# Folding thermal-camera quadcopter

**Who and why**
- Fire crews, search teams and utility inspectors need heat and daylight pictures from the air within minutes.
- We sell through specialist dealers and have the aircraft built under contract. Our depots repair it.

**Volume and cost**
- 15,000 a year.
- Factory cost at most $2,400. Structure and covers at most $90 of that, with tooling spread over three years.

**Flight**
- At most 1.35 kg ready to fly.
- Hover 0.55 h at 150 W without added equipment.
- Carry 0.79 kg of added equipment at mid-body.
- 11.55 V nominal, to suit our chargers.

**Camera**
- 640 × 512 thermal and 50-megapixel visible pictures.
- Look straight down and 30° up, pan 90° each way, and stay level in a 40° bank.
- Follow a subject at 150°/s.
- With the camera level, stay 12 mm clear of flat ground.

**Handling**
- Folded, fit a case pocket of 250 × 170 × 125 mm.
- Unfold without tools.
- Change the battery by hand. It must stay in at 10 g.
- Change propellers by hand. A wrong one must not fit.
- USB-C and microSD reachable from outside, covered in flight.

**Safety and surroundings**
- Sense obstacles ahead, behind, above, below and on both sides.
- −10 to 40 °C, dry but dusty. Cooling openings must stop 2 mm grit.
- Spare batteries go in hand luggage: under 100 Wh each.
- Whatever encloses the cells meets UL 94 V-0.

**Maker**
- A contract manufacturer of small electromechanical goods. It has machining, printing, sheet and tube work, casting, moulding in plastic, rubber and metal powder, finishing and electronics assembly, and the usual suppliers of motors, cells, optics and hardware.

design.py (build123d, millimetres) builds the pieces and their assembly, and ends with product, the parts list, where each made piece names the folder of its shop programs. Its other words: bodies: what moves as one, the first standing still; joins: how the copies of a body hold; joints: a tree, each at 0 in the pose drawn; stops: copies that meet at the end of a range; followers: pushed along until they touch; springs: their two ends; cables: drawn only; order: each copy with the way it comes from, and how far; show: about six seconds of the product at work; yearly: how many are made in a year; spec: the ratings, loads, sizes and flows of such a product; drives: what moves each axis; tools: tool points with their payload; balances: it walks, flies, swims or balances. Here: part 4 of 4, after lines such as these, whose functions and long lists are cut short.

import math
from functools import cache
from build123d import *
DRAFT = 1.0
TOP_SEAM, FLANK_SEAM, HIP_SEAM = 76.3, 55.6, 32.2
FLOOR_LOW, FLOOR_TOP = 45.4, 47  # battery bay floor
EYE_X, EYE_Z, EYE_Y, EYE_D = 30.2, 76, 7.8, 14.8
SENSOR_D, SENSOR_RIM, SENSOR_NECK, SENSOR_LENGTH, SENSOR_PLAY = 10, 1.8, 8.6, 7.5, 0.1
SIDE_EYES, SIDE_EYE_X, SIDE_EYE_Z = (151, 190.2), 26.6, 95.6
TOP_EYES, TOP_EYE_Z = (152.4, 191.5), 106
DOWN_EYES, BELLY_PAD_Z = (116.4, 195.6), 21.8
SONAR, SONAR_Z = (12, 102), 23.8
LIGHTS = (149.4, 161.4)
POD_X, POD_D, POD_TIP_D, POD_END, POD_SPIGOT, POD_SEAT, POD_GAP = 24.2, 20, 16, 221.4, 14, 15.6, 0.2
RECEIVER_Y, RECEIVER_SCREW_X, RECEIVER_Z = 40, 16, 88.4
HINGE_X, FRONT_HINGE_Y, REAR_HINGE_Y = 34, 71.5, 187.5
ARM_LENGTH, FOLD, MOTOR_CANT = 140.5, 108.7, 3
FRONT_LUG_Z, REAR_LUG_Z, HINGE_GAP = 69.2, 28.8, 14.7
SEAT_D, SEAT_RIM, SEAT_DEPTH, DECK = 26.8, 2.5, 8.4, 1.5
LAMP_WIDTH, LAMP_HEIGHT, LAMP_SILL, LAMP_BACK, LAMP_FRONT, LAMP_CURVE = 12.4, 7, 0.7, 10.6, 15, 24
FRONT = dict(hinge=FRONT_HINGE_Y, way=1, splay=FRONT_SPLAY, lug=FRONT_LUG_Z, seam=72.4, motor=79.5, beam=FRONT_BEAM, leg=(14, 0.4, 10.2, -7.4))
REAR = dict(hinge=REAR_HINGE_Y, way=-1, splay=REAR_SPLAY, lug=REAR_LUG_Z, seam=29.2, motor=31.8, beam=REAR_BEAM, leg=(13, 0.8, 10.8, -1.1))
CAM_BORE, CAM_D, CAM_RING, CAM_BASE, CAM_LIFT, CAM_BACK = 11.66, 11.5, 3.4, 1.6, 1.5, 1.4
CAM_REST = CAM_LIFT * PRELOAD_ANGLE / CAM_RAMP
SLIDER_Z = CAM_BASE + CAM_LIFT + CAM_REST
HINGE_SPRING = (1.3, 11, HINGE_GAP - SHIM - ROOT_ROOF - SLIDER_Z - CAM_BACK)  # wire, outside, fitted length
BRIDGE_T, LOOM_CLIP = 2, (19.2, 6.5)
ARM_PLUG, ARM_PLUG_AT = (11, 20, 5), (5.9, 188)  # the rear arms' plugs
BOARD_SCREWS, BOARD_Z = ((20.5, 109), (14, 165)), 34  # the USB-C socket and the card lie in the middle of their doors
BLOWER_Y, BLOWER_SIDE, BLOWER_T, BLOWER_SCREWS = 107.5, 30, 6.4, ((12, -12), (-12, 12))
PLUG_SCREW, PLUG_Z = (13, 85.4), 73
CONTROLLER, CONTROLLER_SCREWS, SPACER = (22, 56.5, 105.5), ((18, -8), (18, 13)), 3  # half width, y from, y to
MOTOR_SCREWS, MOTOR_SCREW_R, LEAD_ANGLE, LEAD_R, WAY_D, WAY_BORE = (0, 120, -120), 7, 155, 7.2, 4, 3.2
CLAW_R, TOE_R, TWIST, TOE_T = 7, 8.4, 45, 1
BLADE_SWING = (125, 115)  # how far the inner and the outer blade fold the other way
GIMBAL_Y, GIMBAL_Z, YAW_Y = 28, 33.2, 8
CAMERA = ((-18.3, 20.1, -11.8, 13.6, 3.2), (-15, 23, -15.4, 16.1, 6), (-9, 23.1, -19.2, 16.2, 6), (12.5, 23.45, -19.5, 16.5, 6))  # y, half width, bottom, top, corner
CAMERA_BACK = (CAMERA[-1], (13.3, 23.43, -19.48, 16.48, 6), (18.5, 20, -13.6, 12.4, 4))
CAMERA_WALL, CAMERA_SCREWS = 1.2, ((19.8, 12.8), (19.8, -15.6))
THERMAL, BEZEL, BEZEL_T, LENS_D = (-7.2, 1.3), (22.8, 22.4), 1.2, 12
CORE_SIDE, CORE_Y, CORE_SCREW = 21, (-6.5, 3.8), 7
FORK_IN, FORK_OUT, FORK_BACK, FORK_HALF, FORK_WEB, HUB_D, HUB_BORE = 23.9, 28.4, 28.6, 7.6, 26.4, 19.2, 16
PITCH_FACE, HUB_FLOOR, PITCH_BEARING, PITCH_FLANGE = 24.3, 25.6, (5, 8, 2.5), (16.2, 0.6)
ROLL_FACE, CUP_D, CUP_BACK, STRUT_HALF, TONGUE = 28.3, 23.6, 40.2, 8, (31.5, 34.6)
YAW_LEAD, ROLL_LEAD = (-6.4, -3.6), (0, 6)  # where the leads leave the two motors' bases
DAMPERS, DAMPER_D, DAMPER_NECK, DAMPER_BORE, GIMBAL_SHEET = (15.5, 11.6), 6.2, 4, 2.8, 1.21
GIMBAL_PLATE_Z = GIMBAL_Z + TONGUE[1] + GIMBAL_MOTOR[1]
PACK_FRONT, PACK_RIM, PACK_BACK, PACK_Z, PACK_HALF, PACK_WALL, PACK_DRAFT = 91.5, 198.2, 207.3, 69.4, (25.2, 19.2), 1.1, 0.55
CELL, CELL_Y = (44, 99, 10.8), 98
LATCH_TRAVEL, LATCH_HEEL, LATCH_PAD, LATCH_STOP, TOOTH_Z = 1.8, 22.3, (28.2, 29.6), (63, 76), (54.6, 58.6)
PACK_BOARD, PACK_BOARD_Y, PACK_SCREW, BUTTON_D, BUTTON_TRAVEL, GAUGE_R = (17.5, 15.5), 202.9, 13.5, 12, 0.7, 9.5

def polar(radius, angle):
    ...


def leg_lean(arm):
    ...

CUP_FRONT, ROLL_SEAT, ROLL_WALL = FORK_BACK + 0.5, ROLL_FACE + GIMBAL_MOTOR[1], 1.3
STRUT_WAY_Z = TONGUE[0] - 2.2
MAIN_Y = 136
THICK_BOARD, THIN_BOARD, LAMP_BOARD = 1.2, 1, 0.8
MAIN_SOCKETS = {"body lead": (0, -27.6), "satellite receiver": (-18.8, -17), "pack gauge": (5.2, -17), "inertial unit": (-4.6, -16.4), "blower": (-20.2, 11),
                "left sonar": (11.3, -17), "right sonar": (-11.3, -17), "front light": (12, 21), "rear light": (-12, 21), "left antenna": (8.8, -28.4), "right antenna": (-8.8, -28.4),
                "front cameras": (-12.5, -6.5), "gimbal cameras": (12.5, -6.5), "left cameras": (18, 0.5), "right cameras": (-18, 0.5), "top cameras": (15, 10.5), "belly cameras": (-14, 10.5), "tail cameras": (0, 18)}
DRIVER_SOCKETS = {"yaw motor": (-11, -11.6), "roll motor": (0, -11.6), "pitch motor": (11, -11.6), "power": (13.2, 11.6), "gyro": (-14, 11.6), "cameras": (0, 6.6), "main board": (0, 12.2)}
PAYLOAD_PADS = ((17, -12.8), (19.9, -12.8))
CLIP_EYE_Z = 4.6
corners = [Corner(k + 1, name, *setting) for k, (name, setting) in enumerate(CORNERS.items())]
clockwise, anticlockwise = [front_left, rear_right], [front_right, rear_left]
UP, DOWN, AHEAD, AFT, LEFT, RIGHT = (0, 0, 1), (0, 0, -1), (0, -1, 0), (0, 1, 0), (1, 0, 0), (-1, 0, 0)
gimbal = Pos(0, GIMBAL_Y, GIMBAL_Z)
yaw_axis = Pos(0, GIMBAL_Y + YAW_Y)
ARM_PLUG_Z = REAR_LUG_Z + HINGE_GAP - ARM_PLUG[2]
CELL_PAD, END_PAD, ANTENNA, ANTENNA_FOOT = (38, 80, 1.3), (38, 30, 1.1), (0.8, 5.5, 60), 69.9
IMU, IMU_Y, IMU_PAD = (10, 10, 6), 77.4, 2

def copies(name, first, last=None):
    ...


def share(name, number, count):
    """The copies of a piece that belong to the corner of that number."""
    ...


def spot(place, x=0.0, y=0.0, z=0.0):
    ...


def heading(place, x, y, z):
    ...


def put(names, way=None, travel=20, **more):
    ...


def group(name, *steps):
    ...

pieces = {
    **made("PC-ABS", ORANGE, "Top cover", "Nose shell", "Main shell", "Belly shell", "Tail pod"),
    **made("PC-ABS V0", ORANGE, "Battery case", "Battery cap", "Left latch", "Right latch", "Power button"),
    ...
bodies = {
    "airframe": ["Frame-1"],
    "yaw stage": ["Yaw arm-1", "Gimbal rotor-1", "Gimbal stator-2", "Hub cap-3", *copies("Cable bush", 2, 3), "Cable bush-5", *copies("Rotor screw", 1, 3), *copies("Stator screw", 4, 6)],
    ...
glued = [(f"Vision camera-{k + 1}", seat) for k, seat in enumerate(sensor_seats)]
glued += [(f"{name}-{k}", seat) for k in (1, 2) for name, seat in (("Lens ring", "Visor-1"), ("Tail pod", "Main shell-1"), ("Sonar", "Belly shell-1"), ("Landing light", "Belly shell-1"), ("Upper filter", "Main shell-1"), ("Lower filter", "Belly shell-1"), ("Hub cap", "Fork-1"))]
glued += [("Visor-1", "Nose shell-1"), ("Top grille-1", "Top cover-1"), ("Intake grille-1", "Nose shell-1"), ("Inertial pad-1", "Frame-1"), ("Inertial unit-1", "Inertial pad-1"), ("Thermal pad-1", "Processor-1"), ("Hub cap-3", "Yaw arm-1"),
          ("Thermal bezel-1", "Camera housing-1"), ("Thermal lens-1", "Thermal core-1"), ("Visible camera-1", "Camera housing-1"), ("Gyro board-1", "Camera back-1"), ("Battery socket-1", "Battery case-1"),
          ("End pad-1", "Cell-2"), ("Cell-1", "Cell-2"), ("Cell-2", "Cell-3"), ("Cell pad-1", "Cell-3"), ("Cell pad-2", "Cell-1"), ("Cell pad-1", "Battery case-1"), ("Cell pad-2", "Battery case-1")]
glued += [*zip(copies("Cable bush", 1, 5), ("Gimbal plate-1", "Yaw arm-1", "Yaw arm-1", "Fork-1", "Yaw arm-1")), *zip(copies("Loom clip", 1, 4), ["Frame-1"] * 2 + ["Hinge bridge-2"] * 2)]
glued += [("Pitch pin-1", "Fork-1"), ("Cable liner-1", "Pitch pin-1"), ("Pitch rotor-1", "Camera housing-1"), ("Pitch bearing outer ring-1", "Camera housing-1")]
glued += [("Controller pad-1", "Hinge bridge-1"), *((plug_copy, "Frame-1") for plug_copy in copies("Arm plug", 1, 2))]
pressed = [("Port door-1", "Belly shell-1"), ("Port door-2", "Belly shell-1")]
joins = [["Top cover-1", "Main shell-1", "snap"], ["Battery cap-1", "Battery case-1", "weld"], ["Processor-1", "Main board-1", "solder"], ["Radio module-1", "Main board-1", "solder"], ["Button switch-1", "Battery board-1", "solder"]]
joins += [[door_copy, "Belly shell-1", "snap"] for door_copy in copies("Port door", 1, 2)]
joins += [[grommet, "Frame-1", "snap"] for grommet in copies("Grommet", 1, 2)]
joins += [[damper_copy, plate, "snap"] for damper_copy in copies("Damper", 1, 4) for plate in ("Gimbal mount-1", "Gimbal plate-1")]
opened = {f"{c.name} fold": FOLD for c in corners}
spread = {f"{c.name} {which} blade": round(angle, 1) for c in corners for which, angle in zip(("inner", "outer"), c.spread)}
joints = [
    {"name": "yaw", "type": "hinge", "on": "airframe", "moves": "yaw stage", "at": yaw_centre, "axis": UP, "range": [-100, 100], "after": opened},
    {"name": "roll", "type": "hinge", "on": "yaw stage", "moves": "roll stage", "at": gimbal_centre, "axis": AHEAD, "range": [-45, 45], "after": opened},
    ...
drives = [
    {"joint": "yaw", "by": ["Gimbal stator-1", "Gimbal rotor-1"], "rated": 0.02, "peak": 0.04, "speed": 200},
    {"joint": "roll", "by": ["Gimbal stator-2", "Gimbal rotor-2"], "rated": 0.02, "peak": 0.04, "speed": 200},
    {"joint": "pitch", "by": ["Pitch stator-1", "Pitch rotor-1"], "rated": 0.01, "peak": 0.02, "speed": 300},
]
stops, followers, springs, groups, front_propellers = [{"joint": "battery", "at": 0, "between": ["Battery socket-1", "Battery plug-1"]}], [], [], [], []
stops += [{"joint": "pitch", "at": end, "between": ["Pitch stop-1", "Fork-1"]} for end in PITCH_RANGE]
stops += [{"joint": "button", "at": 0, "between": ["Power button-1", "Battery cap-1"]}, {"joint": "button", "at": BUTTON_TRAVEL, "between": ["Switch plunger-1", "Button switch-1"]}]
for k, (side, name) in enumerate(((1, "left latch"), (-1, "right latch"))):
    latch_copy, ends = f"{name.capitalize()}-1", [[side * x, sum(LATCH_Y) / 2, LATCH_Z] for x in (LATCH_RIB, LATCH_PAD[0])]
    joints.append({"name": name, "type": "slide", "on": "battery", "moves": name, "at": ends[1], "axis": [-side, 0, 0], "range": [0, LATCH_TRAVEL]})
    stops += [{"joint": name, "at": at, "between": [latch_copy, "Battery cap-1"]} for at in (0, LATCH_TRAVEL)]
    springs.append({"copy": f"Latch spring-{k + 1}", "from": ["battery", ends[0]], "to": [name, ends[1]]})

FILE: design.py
for c in corners:
    n, name, spin = c.number, c.name, "Clockwise" if c in clockwise else "Anticlockwise"
    pair = (clockwise if c in clockwise else anticlockwise).index(c) + 1
    arm_copy, strip_copy, seat_copy = f"{name.capitalize()} arm-1", f"{name.capitalize()} strip-1", f"{spin} seat-{pair}"
    leg_copy, aerial = (f"Front leg-{n}", [f"Antenna-{n}"]) if c.arm is FRONT else (f"Rear leg-{n - 2}", [])
    hub_copy, sleeve_copy = (f"{piece}-{pair}" for piece in (("Clockwise hub", "Hinge sleeve") if c in clockwise else ("Propeller hub", "Mirrored hinge sleeve")))
    blades, washers = share(f"{spin} blade", pair, 2), share("Wave washer", n, 2)
    inners, outers = share("Bearing inner ring", n, 2), share("Bearing outer ring", n, 2)
    own = lambda *names: [f"{piece}-{n}" for piece in names]
    up, down = heading(c.motor, *UP), heading(c.motor, *DOWN)
    bodies[f"{name} arm"] = [arm_copy, strip_copy, sleeve_copy, leg_copy, *aerial, *outers, *own("Lamp lens", "Lamp board", "Motor base", "Lead bush", "Motor stator", "Hinge spring", "Hinge shim"), *share("Motor screw", n, 3), *share("Leg screw", n, 3)]
    bodies[f"{name} cam"] = own("Sliding cam")
    bodies[f"{name} rotor"] = [seat_copy, hub_copy, *inners, *washers, *own("Magnet ring", "Bell cap", "Motor shaft", "Shaft washer", "Shaft clip", "Propeller spring", "Hub plate"), *share("Seat screw", n, 2), *share("Blade rivet", n, 2)]
    glued += [(strip_copy, arm_copy), (*own("Lamp lens"), arm_copy), own("Lamp board", "Lamp lens"), own("Motor stator", "Motor base"), *((copy, leg_copy) for copy in aerial)]
    glued += [own("Hinge pin", "Fixed cam"), (sleeve_copy, arm_copy), (*own("Hinge shim"), sleeve_copy), own("Lead bush", "Motor base")]
    pressed += [own("Hinge keeper", "Hinge pin"), (*own("Fixed cam"), "Frame-1" if c.arm is FRONT else "Hinge bridge-2")]
    pressed += [(*own("Propeller spring"), seat_copy), own("Magnet ring", "Bell cap"), own("Motor shaft", "Bell cap"), (*own("Hinge pin"), "Frame-1"), *((ring, *own("Motor base")) for ring in outers)]
    joins += [[*own("Shaft clip", "Motor shaft"), "snap"], *([rivet_copy, hub_copy, "stake"] for rivet_copy in share("Blade rivet", n, 2))]
    first = {f"front {name.split()[1]} fold": FOLD} if c.arm is REAR else {}
    joints += [
        {"name": f"{name} fold", "type": "hinge", "on": "airframe", "moves": f"{name} arm", "at": spot(c.lug), "axis": [0, 0, -c.hand], "range": [0, FOLD], "lifted": True, "holds_by": own("Sliding cam", "Fixed cam"), **({"after": first} if first else {})},
        {"name": f"{name} cam", "type": "slide", "on": f"{name} arm", "moves": f"{name} cam", "at": spot(c.lug, z=SLIDER_Z), "axis": UP, "range": [0, CAM_LIFT - CAM_REST]},
        {"name": f"{name} rotor", "type": "hinge", "on": f"{name} arm", "moves": f"{name} rotor", "at": spot(c.motor), "axis": down if c in clockwise else up, "after": {**opened, **spread}},
    ]
    for which, way, pivot, blade_copy, washer_copy, angle, beyond in zip(("inner", "outer"), (-1, 1), c.pivots, blades, washers, c.spread, BLADE_SWING):
        bodies[f"{name} {which} blade"] = [blade_copy]
        joints.append({"name": f"{name} {which} blade", "type": "hinge", "on": f"{name} rotor", "moves": f"{name} {which} blade", "at": spot(pivot), "axis": heading(c.motor, 0, 0, way * c.hand), "range": [0, round(angle + beyond)], "holds_by": [washer_copy, blade_copy], "after": opened})
    drives.append({"joint": f"{name} rotor", "by": own("Motor stator", "Magnet ring"), "rated": 0.1, "peak": 0.17, "speed": 54000})
    stops += [{"joint": f"{name} fold", "at": at, "between": [sleeve_copy, *own("Fixed cam")]} for at in (0, FOLD)]
    followers.append({"joint": f"{name} cam", "between": own("Sliding cam", "Fixed cam"), "toward": -1})
    springs.append({"copy": f"Hinge spring-{n}", "from": [f"{name} cam", spot(c.lug, z=SLIDER_Z + CAM_BACK)], "to": [f"{name} arm", spot(c.lug, z=SLIDER_Z + CAM_BACK + HINGE_SPRING[2])]})
    outward = [c.side * 30, 0, 0]
    twist_on = put(f"@{name} propeller", up, turn={"at": spot(c.motor), "axis": up, "angle": -c.hand * TWIST})
    groups += [
        group(f"{name} bell", put(own("Bell cap")), put(own("Motor shaft"), up, 32), put(own("Magnet ring"), down)),
        group(f"{name} propeller", put(hub_copy), *(put(copy, up) for copy in blades), put(washers, up), put(own("Hub plate"), up), put(share("Blade rivet", n, 2), up)),
        group(f"{name} drive", put(own("Motor base")), put(own("Lead bush"), down), put([inners[0], outers[0]], down), put([inners[1], outers[1]], up), put(own("Motor stator"), up), put(f"@{name} bell", up, 30), put(own("Shaft washer"), down),
              put(own("Shaft clip"), heading(c.motor, *RIGHT), 16), put(seat_copy, up), put(share("Seat screw", n, 2), up), put(own("Propeller spring"), up), *[twist_on] * (c.arm is REAR)),
        group(f"{name} lamp", put(own("Lamp lens")), put(own("Lamp board"), heading(c.lamp, *DOWN))),
        group(f"{name} leg", put(leg_copy), *(put(copy, heading(c.foot * Rot(0, leg_lean(FRONT), 0), *UP), 72) for copy in aerial)),
        group(f"{name} cartridge", put(own("Fixed cam")), put(own("Hinge pin"), UP), put(own("Sliding cam"), UP), put(own("Hinge spring"), UP), put(sleeve_copy, UP), put(own("Hinge keeper"), UP), put(own("Hinge shim"), UP)),
        group(f"{name} arm", put(arm_copy), put(f"@{name} cartridge", DOWN), put(f"@{name} drive", up, 40), put(share("Motor screw", n, 3), down), put(f"@{name} lamp", DOWN), put(f"@{name} leg", path=[[0, 0, -4], outward]),
              put(share("Leg screw", n, 3)[::2], DOWN), put(share("Leg screw", n, 3)[1], path=[[0, 0, -8], outward]), put(strip_copy, DOWN)),
    ]
    front_propellers += [twist_on] * (c.arm is FRONT)
joins += [[*pair, "glue"] for pair in glued] + [[*pair, "press"] for pair in pressed]

sides = ((1, LEFT), (2, RIGHT))
order = [
    *groups,
    group("camera back", put("Camera back-1"), put("Gyro board-1", AHEAD), put("Thermal core-1", AHEAD), put("Thermal lens-1", AHEAD), put(copies("Core screw", 1, 2), AFT)),
    group("camera", put("Camera housing-1"), put("Thermal bezel-1", AHEAD), put("Visible camera-1", AFT, 40), put(["Pitch bearing inner ring-1", "Pitch bearing outer ring-1"], RIGHT),
          put(["Pitch stator-1", "Pitch rotor-1"], LEFT), put("@camera back", AFT, 40), put(copies("Camera screw", 1, 4), AFT), put("Side screw-1", RIGHT)),
    group("gimbal", put("Gimbal plate-1"), put("Cable bush-1", UP), put(["Gimbal stator-1", "Gimbal rotor-1"], DOWN), put(copies("Stator screw", 1, 3), UP), put(copies("Damper", 1, 4), DOWN),
          put(copies("Spacer", 5, 6), UP), put("Gimbal board-1", UP), put(copies("Gimbal board screw", 1, 2), UP), put(copies("Gimbal board nut", 1, 2), DOWN), put("Gimbal mount-1", DOWN), put("Yaw arm-1", DOWN), put("Cable bush-2", DOWN), put(["Cable bush-3", "Cable bush-5"], AFT), put(copies("Rotor screw", 1, 3), DOWN, 50),
          put(["Gimbal stator-2", "Gimbal rotor-2"], AHEAD, 50), put(copies("Stator screw", 4, 6), AFT), put("Hub cap-3", AFT), put("Fork-1", AHEAD, 50), put("Cable bush-4", AHEAD, 50), put(copies("Rotor screw", 4, 6), AHEAD, 50),
          put("@camera", AHEAD, 50), put("Pitch pin-1", RIGHT), put(copies("Stator screw", 7, 9), LEFT), put("Pitch stop-1", RIGHT), put("Cable liner-1", RIGHT), *(put(f"Hub cap-{k}", way) for k, way in sides)),
    group("battery board", put("Battery board-1"), put(["Button switch-1", "Switch plunger-1"], AFT)),
    group("battery cap", put("Battery cap-1"), put("Power button-1", AHEAD), put("@battery board", AHEAD), put(copies("Battery board screw", 1, 2), AHEAD)),
    group("cells", put("Cell-2"), put("Cell-1", DOWN), put("Cell-3", UP), put("Cell pad-1", UP), put("Cell pad-2", DOWN), put("End pad-1", AHEAD)),
    group("left latch", put("Left latch-1"), put("Latch spring-1", RIGHT)),
    group("right latch", put("Right latch-1"), put("Latch spring-2", LEFT)),
    group("battery end", put("@battery cap"), put("@left latch", AHEAD), put("@right latch", AHEAD)),
    group("battery", put("Battery case-1"), put("Battery socket-1", AFT, 115), put("@cells", AFT, 115), put("@battery end", AFT)),
    group("main board", put("Main board-1"), put(["Processor-1", "Radio module-1"], UP), put("Thermal pad-1", UP)),
    group("main shell", put("Main shell-1"), put("Upper filter-1", RIGHT, 10, path=[[-6, 0, 0], [0, 0, 30]]), put("Upper filter-2", LEFT, 10, path=[[6, 0, 0], [0, 0, 30]])),
    group("belly", put("Belly shell-1"), put("Lower filter-1", path=[[-6, 0, 0], [0, 0, 40]]), put("Lower filter-2", path=[[6, 0, 0], [0, 0, 40]]),
          put([*copies("Vision camera", 9, 10), *copies("Sonar", 1, 2), *copies("Landing light", 1, 2)], DOWN)),
    group("top cover", put("Top cover-1"), put("Top grille-1", UP), put(copies("Vision camera", 7, 8), UP), put(["Vision camera-3", "Vision camera-5"], LEFT), put(["Vision camera-4", "Vision camera-6"], RIGHT),
          put("Satellite receiver-1", DOWN), put(copies("Receiver screw", 1, 2), DOWN)),
    group("rear bridge", put("Hinge bridge-2"), put(copies("Loom clip", 3, 4), UP)),
    group("visor", put("Visor-1"), put(copies("Vision camera", 1, 2), AHEAD), put(copies("Lens ring", 1, 2), AHEAD)),
    # The front arms' leads are soldered and the gimbal is plugged in while the nose is open; all other plugs go in from below, before the belly closes.
    group("aircraft", put("Frame-1"), put(copies("Grommet", 1, 2), UP), put(copies("Loom clip", 1, 2), UP), put(copies("Arm plug", 1, 2), DOWN),
          put("Blower-1", DOWN, 30), put(copies("Blower screw", 1, 2), DOWN, 30), put("@main board", DOWN), put(copies("Main board screw", 1, 4), DOWN),
          put("Battery plug-1", UP), put(copies("Plug screw", 1, 2), UP), put("Inertial pad-1", UP), put("Inertial unit-1", UP),
          put("@main shell", UP, 60), put(copies("Floor screw", 1, 2), UP, 40), put(copies("Tail pod", 1, 2), AFT), put(copies("Vision camera", 11, 12), AFT),
          put("Nose shell-1", DOWN, 60), put(copies("Belly screw", 1, 2), DOWN), put("Intake grille-1", AHEAD), put("@visor", AHEAD),
          put("@gimbal", DOWN, 30), put(copies("Mount screw", 1, 4), DOWN, 10),
          put("@front left arm", UP, 90), put("@front right arm", UP, 90), put("Hinge bridge-1", UP, 30), put(copies("Bridge screw", 1, 4), UP),
          put(copies("Spacer", 1, 4), UP), put("Controller pad-1", UP), put("Motor controller-1", UP, 30), put(copies("Controller screw", 1, 4), UP),
          put("@top cover", UP, 50), put([*copies("Nose screw", 1, 2), *copies("Long nose screw", 1, 2)], DOWN, 30),
          put("@rear left arm", DOWN, 70), put("@rear right arm", DOWN, 70), put("@rear bridge", DOWN, 30), put(copies("Bridge screw", 5, 8), DOWN),
          put("@belly", path=[[0, 0.04, -8], [0, 50 * math.tan(math.radians(DRAFT)), -50]]), put([*copies("Equipment stud", 1, 4), *copies("Hip screw", 1, 2)], DOWN),
          *(put(f"Port door-{k}", way) for k, way in sides), *front_propellers),
    put("@battery"), put("@aircraft", AHEAD, 130, aside={"Left latch-1": [-LATCH_TRAVEL, 0, 0], "Right latch-1": [LATCH_TRAVEL, 0, 0]}),
]


def lead(d, colour, *runs):
    """A cable through runs of (body, frame, points); it leaves and arrives along its first and last stretch."""
    points = [(body, (place * Pos(*at)).position) for body, place, spots in runs for at in spots]
    steps = [(b - a).normalized() for (_, a), (_, b) in zip(points, points[1:])]
    ways = [steps[0], *((a + b).normalized() for a, b in zip(steps, steps[1:])), steps[-1]]
    ways[1], ways[-2] = steps[0], steps[-1]
    return {"d": d, "finish": f"{colour} rubber", "through": [[body, [round(v, 2) for v in at], [round(v, 3) for v in way]] for (body, at), way in zip(points, ways)]}


def aboard(*spots, side=1, body="airframe"):
    return body, Location(), [(side * x, y, z) for x, y, z in spots]


def in_arm(c, *spots):
    return f"{c.name} arm", c.hinge, [(u, c.hand * v, z) for u, v, z in spots]


def along_arm(c, rise):
    """From the motor's cup through the channel, round the hinge's hub and out of the root; the leads lie one above the other."""
    foot, middle, high = (level + rise for level in (c.arm["motor"] - SEAT_DEPTH + 3.2, c.arm["seam"] + 5.2, c.arm["lug"] + 4.6))
    return in_arm(c, (ARM_LENGTH - 16, 4.8, foot), (112, 4.2, (foot + middle) / 2), (97, 3, middle), (70, 1.5, middle), (38, -0.4, middle), (21, -0.4, high), (13.6, 0.4, high), (8.3, 3.4, high), (4.7, 7.2, high), (-0.2, 8.6, high), (-5, 9.5, high))


def through_clip(c, y, z):
    """From the root between the two posts: the clip stands half way round the fold, so the loom keeps its length."""
    at = (c.arm["hinge"] + c.arm["way"] * (LOOM_CLIP[1] + y), c.arm["lug"] + CLIP_EYE_Z + z)
    return aboard((LOOM_CLIP[0] + 2.4, *at), (LOOM_CLIP[0] - 2, *at), side=c.side)


def down_the_chin(x, y, side, *rest):
    """Through a loom hole and down the chin; the rest of the way is given with its true x."""
    return aboard((side * x, y, 71), (side * x, y, 65), (side * x, y + 1.4, 55), (side * (x - 3), 83, 43), *rest)


def into_plug(name, way=AHEAD, shift=0.0):
    """The last stretch into a socket under the main board whose mouth looks that way."""
    x, y = MAIN_SOCKETS[name]
    return [(x + way[0] * reach + shift, MAIN_Y + y + way[1] * reach, UNDER_MAIN - PLUG_AXIS) for reach in (7, PLUG_MOUTH)]


def onto_socket(name, x, y):
    """The last stretch of a flex, from that side onto its press-on socket under the main board."""
    at = MAIN_SOCKETS[name]
    return [(at[0] + x * share, MAIN_Y + at[1] + y * share, UNDER_MAIN - FLEX_PLUG) for share in (1, 0.3)]


def under_board(x, z=31.2):
    """Between the two sonars."""
    return (x, 92, z + 2.6), (x, 100, z), (x, 104, z - 0.4)


def round_driver(name, way):
    """From a socket on the gimbal board round the board's edge."""
    x, y = DRIVER_SOCKETS[name]
    level = DRIVER_Z + THICK_BOARD + PLUG_AXIS
    start = (x - 3, y, level) if name == "cameras" else (x, y + way * PLUG_MOUTH, level)
    x -= 7 * (name == "cameras")
    return [start, (x, way * 16.4, level), (x, way * 19, DRIVER_Z + 0.6), (0.8 * x, way * 16, DRIVER_Z - 1.2)]


def from_driver(name, way, x, y):
    """On under the gimbal board to the yaw shaft."""
    return "airframe", yaw_axis, [*round_driver(name, way), (x, way * 7.6 + y, DRIVER_Z - 0.9), (x, way * 2.4 + y, DRIVER_Z - 1), (x, y, DRIVER_Z - 3), (x, y, GIMBAL_PLATE_Z)]


CONTROLLER_Z, UNDER_MAIN, DRIVER_Z = FRONT_LUG_Z + HINGE_GAP + BRIDGE_T + SPACER, BOARD_Z - THICK_BOARD, GIMBAL_PLATE_Z + GIMBAL_SHEET + SPACER
PLUG_HEIGHT, PLUG_AXIS, PLUG_MOUTH, FLEX_PLUG, PACK_FACE, CELL_END = 4.25, 1.5, 2.6, 1.2, PACK_BOARD_Y - THIN_BOARD, CELL_Y + CELL[1]
PHASE_D, PHASE_X, PHASE_Y, FLANK_Y = 1.3, (2.6, 7.4, 12.2), (64.9, 76.9), 136.5

# Supply rails
#   11.55 V, 1.3 A at most: by a 2 A fuse of its own on the motor controller and the body lead to the main board; two contacts for each pole.
#   11.55 V, 2.9 A peak: by a 3 A fuse on the motor controller to the arm lamps, and by the payload lead to the gimbal board; three contacts for each pole.
#   5 V and twice 3.3 V: made on the main board for blower, landing lights, sonar, receiver and thermal core; for flight controller, inertial unit and radio; and for the processor and its cameras. The gimbal board makes its own 3.3 V.
# Drivers and inputs
#   Rotor motors, 16 A peak each: four three-phase bridges on the motor controller, three PTFE wires of 20 AWG in each arm, soldered in front and plugged at the rear; sensorless, no brakes.
#   Arm lamps: switched on the motor controller, a twin lead in each arm. Antennas: coaxial leads to the radio's sockets on the main board.
#   Yaw, roll and pitch motors, 1 A peak, their angle sensors and the camera's gyro: the gimbal board, by round bundles of fine wire; their contacts go through the hollow shafts first and into their housings afterwards.
#   Thermal core and visible camera: one forked bundle of micro-coaxial wires through the pitch pin and both shafts to the gimbal board, and a second from there to the processor's lanes on the main board.
#   Vision cameras: a forked flex 4 wide for each pair, to the processor. Inertial unit, receiver, sonar, lights, blower and the pack's gauge: each by its own lead and port to the flight controller.
#   There is no stop button: the battery's button opens the pack's switch, and the remote control stops the motors.
pack = lambda *spots: aboard(*spots, body="battery")
along_cells = lambda side, z: [(side * 22.6, y, z + (PLUG_Z - z) * max(0, 180 - y) / 70) for y in (195, 180, 160, 140, 125, 110)] + [(side * x, y, PLUG_Z) for x, y in ((22.6, 99), (20, 95.6), (14, 95.4), (10, 95.4))]
cables = [
    lead(0.5, "red", pack((-8, CELL_END, 57.6), (-8, 199, 57.6), (-8, PACK_FACE, 57.6))),
    lead(0.5, "black", pack((-14.2, CELL_END, 80), (-14.2, 199, 80), (-14.2, PACK_FACE, 80))),
    *[lead(0.3, "grey", pack((x, CELL_END, z), (x, 197.8, z), (x, 198.6, z + CELL[2] / 2), (x, 197.8, z + CELL[2]), (x, CELL_END, z + CELL[2]))) for x, z in ((4, PACK_Z - CELL[2]), (-4, PACK_Z))],
    lead(1, "white", pack((-15.4, CELL_END, 62.2), (-15.4, 199, 62.2), (-15.4, PACK_FACE, 62.2))),
    lead(0.5, "red", pack((8, PACK_FACE, 57.6), (8, 200.4, 57.6), (11, 198.6, 57.6), (19.6, 197.7, 57.6), (21.9, 197.1, 57.6), *along_cells(1, 57.6))),
    lead(0.5, "black", pack((14.2, PACK_FACE, 80), (14.2, 200.4, 80), (10, 198.8, 84), (-15, 198.4, 84), (-21, 197.7, 82), *along_cells(-1, 80))),
    lead(0.5, "white", pack((15.4, PACK_FACE, 63.4), (15.4, 200, 63.4), (17, 198, 68), (21.9, 197.1, 74), *along_cells(1, 76)[:-4], (22.6, 99, 75.4), (20, 95.6, 75.4), (14, 95.4, 75.4), (10, 95.4, 75.4))),
    lead(0.6, "white", aboard((3, 86, PLUG_Z + 3.4), (3, 86, 78), (8, 82, 76)), down_the_chin(10.4, 80.2, 1, *under_board(6.2), (6.2, 109, 31.2), *into_plug("pack gauge"))),
]
for side, colour, hand in ((1, "red", "left"), (-1, "black", "right")):
    plug_y, pad, supply = FRONT_HINGE_Y + 17.7, PAYLOAD_PADS[side < 0], (DRIVER_SOCKETS["power"][0] - 1.5 * side, GIMBAL_Y + YAW_Y + DRIVER_SOCKETS["power"][1] + PLUG_MOUTH, DRIVER_Z + THICK_BOARD + PLUG_AXIS)
    light_y, light_socket = (LIGHTS[0], "front light") if side > 0 else (LIGHTS[1], "rear light")
    cables += [
        lead(3, colour, aboard((7, 89.4, PLUG_Z + 3.4), (7, 89.4, 82), (7, 89.4, CONTROLLER_Z), side=side)),
        lead(1.4, colour, aboard((15.8 + side, plug_y, CONTROLLER_Z - PLUG_HEIGHT), (15.8 + side, plug_y, 81), (13.6 + side, 83, 77.6)), down_the_chin(11.8, 78.2 + side * 0.75, 1, (2 * side + 2, 91, 34), *into_plug("body lead", shift=1.5 * side))),
        lead(1.4, colour, aboard((pad[0], FRONT_HINGE_Y + pad[1], CONTROLLER_Z), (pad[0], FRONT_HINGE_Y + pad[1], CONTROLLER_Z - 1.6), (pad[0] - 2, 57.4, 83.4), (supply[0], supply[1] + 2.6, supply[2]), supply)),
        lead(0.3, "orange", aboard((EYE_X, EYE_Y + 0.3 + SENSOR_LENGTH, EYE_Z), (EYE_X, 17.4, EYE_Z), (28.2, 22, 78.6), (25, 40, 79.6), (22, 55, 79.6), (11, 68, 78), side=side),
             down_the_chin(10.6, 75.8, side, *under_board(-3 + side * 0.3, 30), (-6, 112, 29.6), (-7.6, 122, 30), *onto_socket("front cameras", 2, -4))),
        lead(0.6, "black", aboard((*SONAR, SONAR_Z + 0.2 + SENSOR_LENGTH), (SONAR[0], SONAR[1], 32.8), (12, 97, 34.4), (13.6, 93, 31), (17, 98, 27.4), (18, 105, 27.6), (14, 109, 30.4), side=side), aboard(*into_plug(f"{hand} sonar"))),
        lead(0.3, "orange", aboard((POD_X, POD_END - 0.3 - SENSOR_LENGTH, HIP_SEAM), (POD_X, 209, HIP_SEAM), (14, 204, 31), (1, 196, 31.2), (0.4, 172, 31.4), side=side), aboard(*onto_socket("tail cameras", 0, 5))),
        lead(0.6, "black", aboard((0, light_y, BELLY_PAD_Z + 0.2 + SENSOR_LENGTH), (0, light_y, 30.2), (-side * 2.6, light_y + side * 1.4, 30.8), (-side * 2.6, MAIN_Y + 21 - side, 30.8), *into_plug(light_socket, (-side, 0, 0)))),
    ]
    flank = lambda x, name: (aboard((20, FLANK_Y + 3, 91), (24.6, FLANK_Y + 0.6, 89.6), (x, FLANK_Y, 85), (x, FLANK_Y, 58), (x - 0.8, FLANK_Y, 50), (x - 1.2, FLANK_Y, 41), (24.6, FLANK_Y, 33.4), (23, FLANK_Y, 31.4), side=side),
                             aboard(*onto_socket(name, side * 3.6, -4 * (name == "top cameras"))))
    for k, (y, top_y) in enumerate(zip(SIDE_EYES, TOP_EYES)):
        cables.append(lead(0.3, "orange", aboard((SIDE_EYE_X - SENSOR_LENGTH, y, SIDE_EYE_Z), (17.5, y, SIDE_EYE_Z), (15, y - 5, 92), *((17, at, 91) for at in (170, 155)[:2 * k]), side=side), *flank(26.6, f"{hand} cameras")))
        if side > 0:
            cables.append(lead(0.3, "orange", aboard((0, top_y, TOP_EYE_Z - SENSOR_LENGTH), (0, top_y, 96), (6, top_y - 5, 92), *((12, at, 91) for at in (170, 150)[:2 * k])), *flank(26.2, "top cameras")))
for c in corners:
    bottom, lamp_pads = c.arm["motor"] - SEAT_DEPTH, ((-10, 83, 80.6), (-17.6, 88.4, 81.6), (-17.6, 89.5, 85), (-17.6, 89.5, CONTROLLER_Z))
    plug_x, plug_front, plug_back, plug_z = ARM_PLUG_AT[0], ARM_PLUG_AT[1] - ARM_PLUG[1] / 2, ARM_PLUG_AT[1] + ARM_PLUG[1] / 2, ARM_PLUG_Z + ARM_PLUG[2] / 2
    into_arm_plug = lambda x, y: aboard((12.6 + y, 182.4, 33.4), (x + 1, 190, 32.4), (x, 199, 32.6), (x, plug_back + 6.4, 36.8), (x, plug_back + 2.4, plug_z), (x, plug_back, plug_z), side=c.side)
    from_arm_plug = lambda x, run, hole, *rest: aboard((x, plug_front, plug_z), (x, plug_front - 2, plug_z), (x, 172, 35), *((run[0], y, run[1]) for y in (165, 158, 135, 110, 97)),
                                                       (hole[0] - 2.6, 85, run[1] + 8), (hole[0] - 1.4, 80.6, 48), (*hole, 64), (*hole, 72), *rest, side=c.side)
    for k, pad_x in enumerate(PHASE_X):
        rise, (dx, dy) = (k - 1) * (PHASE_D + 0.05), polar(0.78, 120 * k)
        x, y = polar(LEAD_R, LEAD_ANGLE)
        run = [(f"{c.name} arm", c.motor, [(x + dx, c.hand * (y + dy), z) for z in (3.4, -0.6)]), in_arm(c, (ARM_LENGTH - 9.6, 4.4, bottom + 3.6 + rise)), along_arm(c, rise), through_clip(c, -0.6 + dx, dy)]
        pad_y = PHASE_Y[c.arm is REAR]
        to_pad = ((min(pad_x, 9.2), pad_y, 84.6), (min(pad_x, 11.6), pad_y, 87.6), (pad_x, pad_y, CONTROLLER_Z))
        if c.arm is FRONT:
            cables.append(lead(PHASE_D, "black", *run, aboard((13.4, 76.6, 76.4 + rise), (min(pad_x + 3, 10), 70, 79.6 + rise), *to_pad, side=c.side)))
        else:
            cables.append(lead(PHASE_D, "black", *run, into_arm_plug(plug_x + 2.4 * (k - 1), dy)))
            cables.append(lead(PHASE_D, "black", from_arm_plug(plug_x + 2.4 * (k - 1), (5.9 + dx, 28.4 + dy), (9.2 + dx, 79.2 + dy), *to_pad)))
    run = [in_arm(c, (ARM_LENGTH + LAMP_BACK - LAMP_BOARD, 3, bottom + 3), (ARM_LENGTH + 7, 3, bottom + 3), (ARM_LENGTH, 5.4, bottom + 3.4), (ARM_LENGTH - 11, 5.8, bottom + 5.2)), along_arm(c, 2.5), through_clip(c, 1.3, 0.6)]
    if c.arm is FRONT:
        cables.append(lead(0.8, "white", *run, aboard((14, 78.4, 78), (10, 80, 80.4), side=c.side), aboard(*lamp_pads[c.side < 0:])))
        x, y = MAIN_SOCKETS[f"{c.name.split()[1]} antenna"]
        cables.append(lead(0.8, "grey", (f"{c.name} arm", c.foot * Rot(0, leg_lean(FRONT), 0), [(FRONT["leg"][1], 0, z) for z in (ANTENNA[2] - ANTENNA_FOOT, -3)]), in_arm(c, (ARM_LENGTH - 2, 3, bottom + 1), (ARM_LENGTH - 11, 5.4, bottom + 0.8)),
                           along_arm(c, -2.5), through_clip(c, 1.3, -0.6), aboard((12, 76.6, 74), side=c.side), down_the_chin(9.2, 76, c.side, *under_board(c.side * 6.8), (x, MAIN_Y + y - 1, UNDER_MAIN - 1.4))))
    else:
        cables += [lead(0.8, "white", *run, into_arm_plug(plug_x - 4.4, -1.4)), lead(0.8, "white", from_arm_plug(plug_x - 4.4, (6.8, 29.4), (7.6, 77.6), (7, 80, 79.6)), aboard(*lamp_pads[c.side < 0:]))]
# Each bundle keeps its own place (x, y) in the hollow shafts.
yaw_strut = lambda x, y: ("yaw stage", gimbal, [(x, YAW_Y + y, TONGUE[0]), (2 * x, YAW_Y + y + 3, TONGUE[0] - 1.1), (2 * x, 19, TONGUE[0] - 1.3), (x, 25, STRUT_WAY_Z - y), (x, 30, STRUT_WAY_Z - y), (x, 35.4, 22), (x, ROLL_SEAT + 2.6, 11)])
roll_shaft = lambda x, z: ("yaw stage", gimbal, [(x, ROLL_SEAT + 2.5, z + 2.4), (x, ROLL_SEAT + 1, z), (x, ROLL_SEAT - 3, z), (x, FORK_WEB + 0.6, z)])
fork_cheek = lambda side, z: ("roll stage", gimbal, [(side * x, y, height) for x, y, height in ((2.4, FORK_WEB - 1.1, -0.6), (6.4, FORK_WEB - 1, 3.6), (8.6, FORK_WEB - 0.6, z + 2.4), (13, FORK_BACK - 2.1, z + 0.6), (21.6, FORK_BACK - 2.1, z), (26.15, 21.4, z), (26.2, 9, z))])
pitch_pin = lambda y, z: ("roll stage", gimbal, [(-26.6, 4.6 + y, 4.6), (-27.1, 2 + y, 1.8 + z), (-HUB_FLOOR, y, z), (-22, y, z)])
cables += [
    lead(0.3, "orange", aboard((0, DOWN_EYES[0], BELLY_PAD_Z + 0.2 + SENSOR_LENGTH), (0, DOWN_EYES[0] + 0.4, 30), (0, 124, 29.4), (-10, 134, 29.6), *onto_socket("belly cameras", 0, -5))),
    lead(0.3, "orange", aboard((0, DOWN_EYES[1], BELLY_PAD_Z + 0.2 + SENSOR_LENGTH), (0, DOWN_EYES[1] - 0.4, 30), (-2, 186, 30.1), (-4, 172, 30.4), (-4.8, 160, 30.6), (-6, 152, 31), *onto_socket("belly cameras", 4, 2))),
    lead(0.8, "red", aboard((-BLOWER_SIDE / 2, 114, 45), (-16.6, 114, 45), (-20.4, 120, 42), (-20.6, 136, 39.4), (-24.4, 141, 37), (-25.4, MAIN_Y + MAIN_SOCKETS["blower"][1] - 1, BOARD_Z + PLUG_AXIS),
                            (MAIN_SOCKETS["blower"][0] - PLUG_MOUTH, MAIN_Y + MAIN_SOCKETS["blower"][1], BOARD_Z + PLUG_AXIS))),
    lead(0.8, "black", aboard((-12, 52, RECEIVER_Z - 1), (-12, 52.6, 86), (-11.6, 59, 80), (-11, 73, 76)), down_the_chin(11.8, 77.4, -1, (-9, 92, 36), (-15, 96, 34), (-17.4, 103, 31.2), (-17.2, 108, 30.6), *into_plug("satellite receiver"))),
    lead(0.3, "orange", aboard((-IMU[0] / 2, IMU_Y, 74), (-6.4, IMU_Y, 74)), down_the_chin(8, 76.6, -1, *under_board(-5.6, 30), (-5.6, 111, 30.4), *onto_socket("inertial unit", 0, -4))),
    lead(1.3, "grey", ("airframe", yaw_axis, [(*at, DRIVER_Z + THICK_BOARD + FLEX_PLUG) for at in ((0, DRIVER_SOCKETS["main board"][1] + 1), (0, 17))]), aboard((-4, 64, 80), (-10, 75, 76)),
         down_the_chin(11.6, 79.2, -1, *under_board(3, 29), (6, 111, 30.4), (8.2, 122, 29), *onto_socket("gimbal cameras", -1, -4))),
    lead(1.1, "black", ("airframe", yaw_axis, [*round_driver("yaw motor", -1), *((*at, GIMBAL_PLATE_Z + z) for at, z in (((-8, -12.4), 2.4), ((-7, -8), 2.4), (YAW_LEAD, 1), (YAW_LEAD, 0)))])),
    lead(1.1, "black", from_driver("roll motor", -1, -0.6, -0.75), yaw_strut(-0.6, -0.75), ("yaw stage", gimbal, [(-0.6, ROLL_SEAT + 2.5, 8.6), (ROLL_LEAD[0], ROLL_SEAT + 1.4, ROLL_LEAD[1]), (ROLL_LEAD[0], ROLL_SEAT, ROLL_LEAD[1])])),
    lead(1.1, "black", from_driver("pitch motor", -1, 0.65, -0.65), yaw_strut(0.65, -0.65), roll_shaft(0.9, 0), fork_cheek(1, 5.6), ("roll stage", gimbal, [(26.6, 4.6, 4.8), (27, 2.4, 1.4), (HUB_FLOOR + 0.4, 1.2, 0.4), (PITCH_FACE, 1.2, 0.4)])),
    lead(0.8, "white", from_driver("gyro", 1, -0.85, 0.55), yaw_strut(-0.85, 0.55), roll_shaft(-0.4, 0.9), fork_cheek(-1, 6.6), pitch_pin(0.3, 0.8),
         ("camera", gimbal, [(-20, 0.3, 0.8), (-18.6, 2.6, 2.6), (-17.2, 6.8, 6), (-4, 8, 7.4), (7, 9, 4.4), (10.5, 10.4, 4.4), (10.5, CAMERA_BACK[-1][0] - CAMERA_WALL - LAMP_BOARD - PLUG_HEIGHT, 4.4)])),
    lead(1.3, "grey", from_driver("cameras", 1, 0.4, 0.7), yaw_strut(0.4, 0.7), roll_shaft(-0.5, -0.5), fork_cheek(-1, 5.4), pitch_pin(-0.2, -0.4), ("camera", gimbal, [(-20, -0.2, -0.4), (THERMAL[0] - CORE_SIDE / 2, -0.2, -0.4)])),
    lead(0.9, "grey", ("camera", gimbal, [(THERMAL[0] - CORE_SIDE / 2, -1.6, 1), (-18.7, -2, 4), (-18.2, -3, 10), (-12, -3, 13), (2, -3, 12.8), (9, -4.6, 8), (10, -6.6, 6), (10, CAMERA[0][0] + 10, 6)])),
]
spinning = lambda turns: {f"{c.name} rotor": 360 * turns for c in corners}
product = {
    "name": "Folding thermal camera quadcopter",
    "yearly": 15000,
    "balances": True,
    "pieces": pieces, "bodies": bodies, "joins": joins, "joints": joints, "drives": drives, "stops": stops, "followers": followers, "springs": springs, "cables": cables, "order": order,
    "tools": [{"on": "Frame-1", "at": [0, 130, FLOOR_LOW], "payload_kg": 0.79}],
    "show": [
        {"move": {"front left fold": FOLD, "front right fold": FOLD}, "seconds": 1},
        {"move": {"rear left fold": FOLD, "rear right fold": FOLD}, "seconds": 1},
        {"move": spread, "seconds": 0.6},
        {"move": {**spinning(3), "yaw": 55, "pitch": -30}, "seconds": 1.2, "steady": True},
        {"move": {**spinning(6), "yaw": -55, "pitch": -90}, "seconds": 1.2, "steady": True},
        {"move": {**spinning(8), "yaw": 0, "pitch": 0, "roll": 25}, "seconds": 0.8, "steady": True},
        {"move": {**spinning(10), "roll": -25}, "seconds": 0.8, "steady": True},
    ],
    "spec": {"grams": 1210, "size": [None, 230, 108], "volts": 11.55, "watts": 150, "run_hours": 0.55},
}
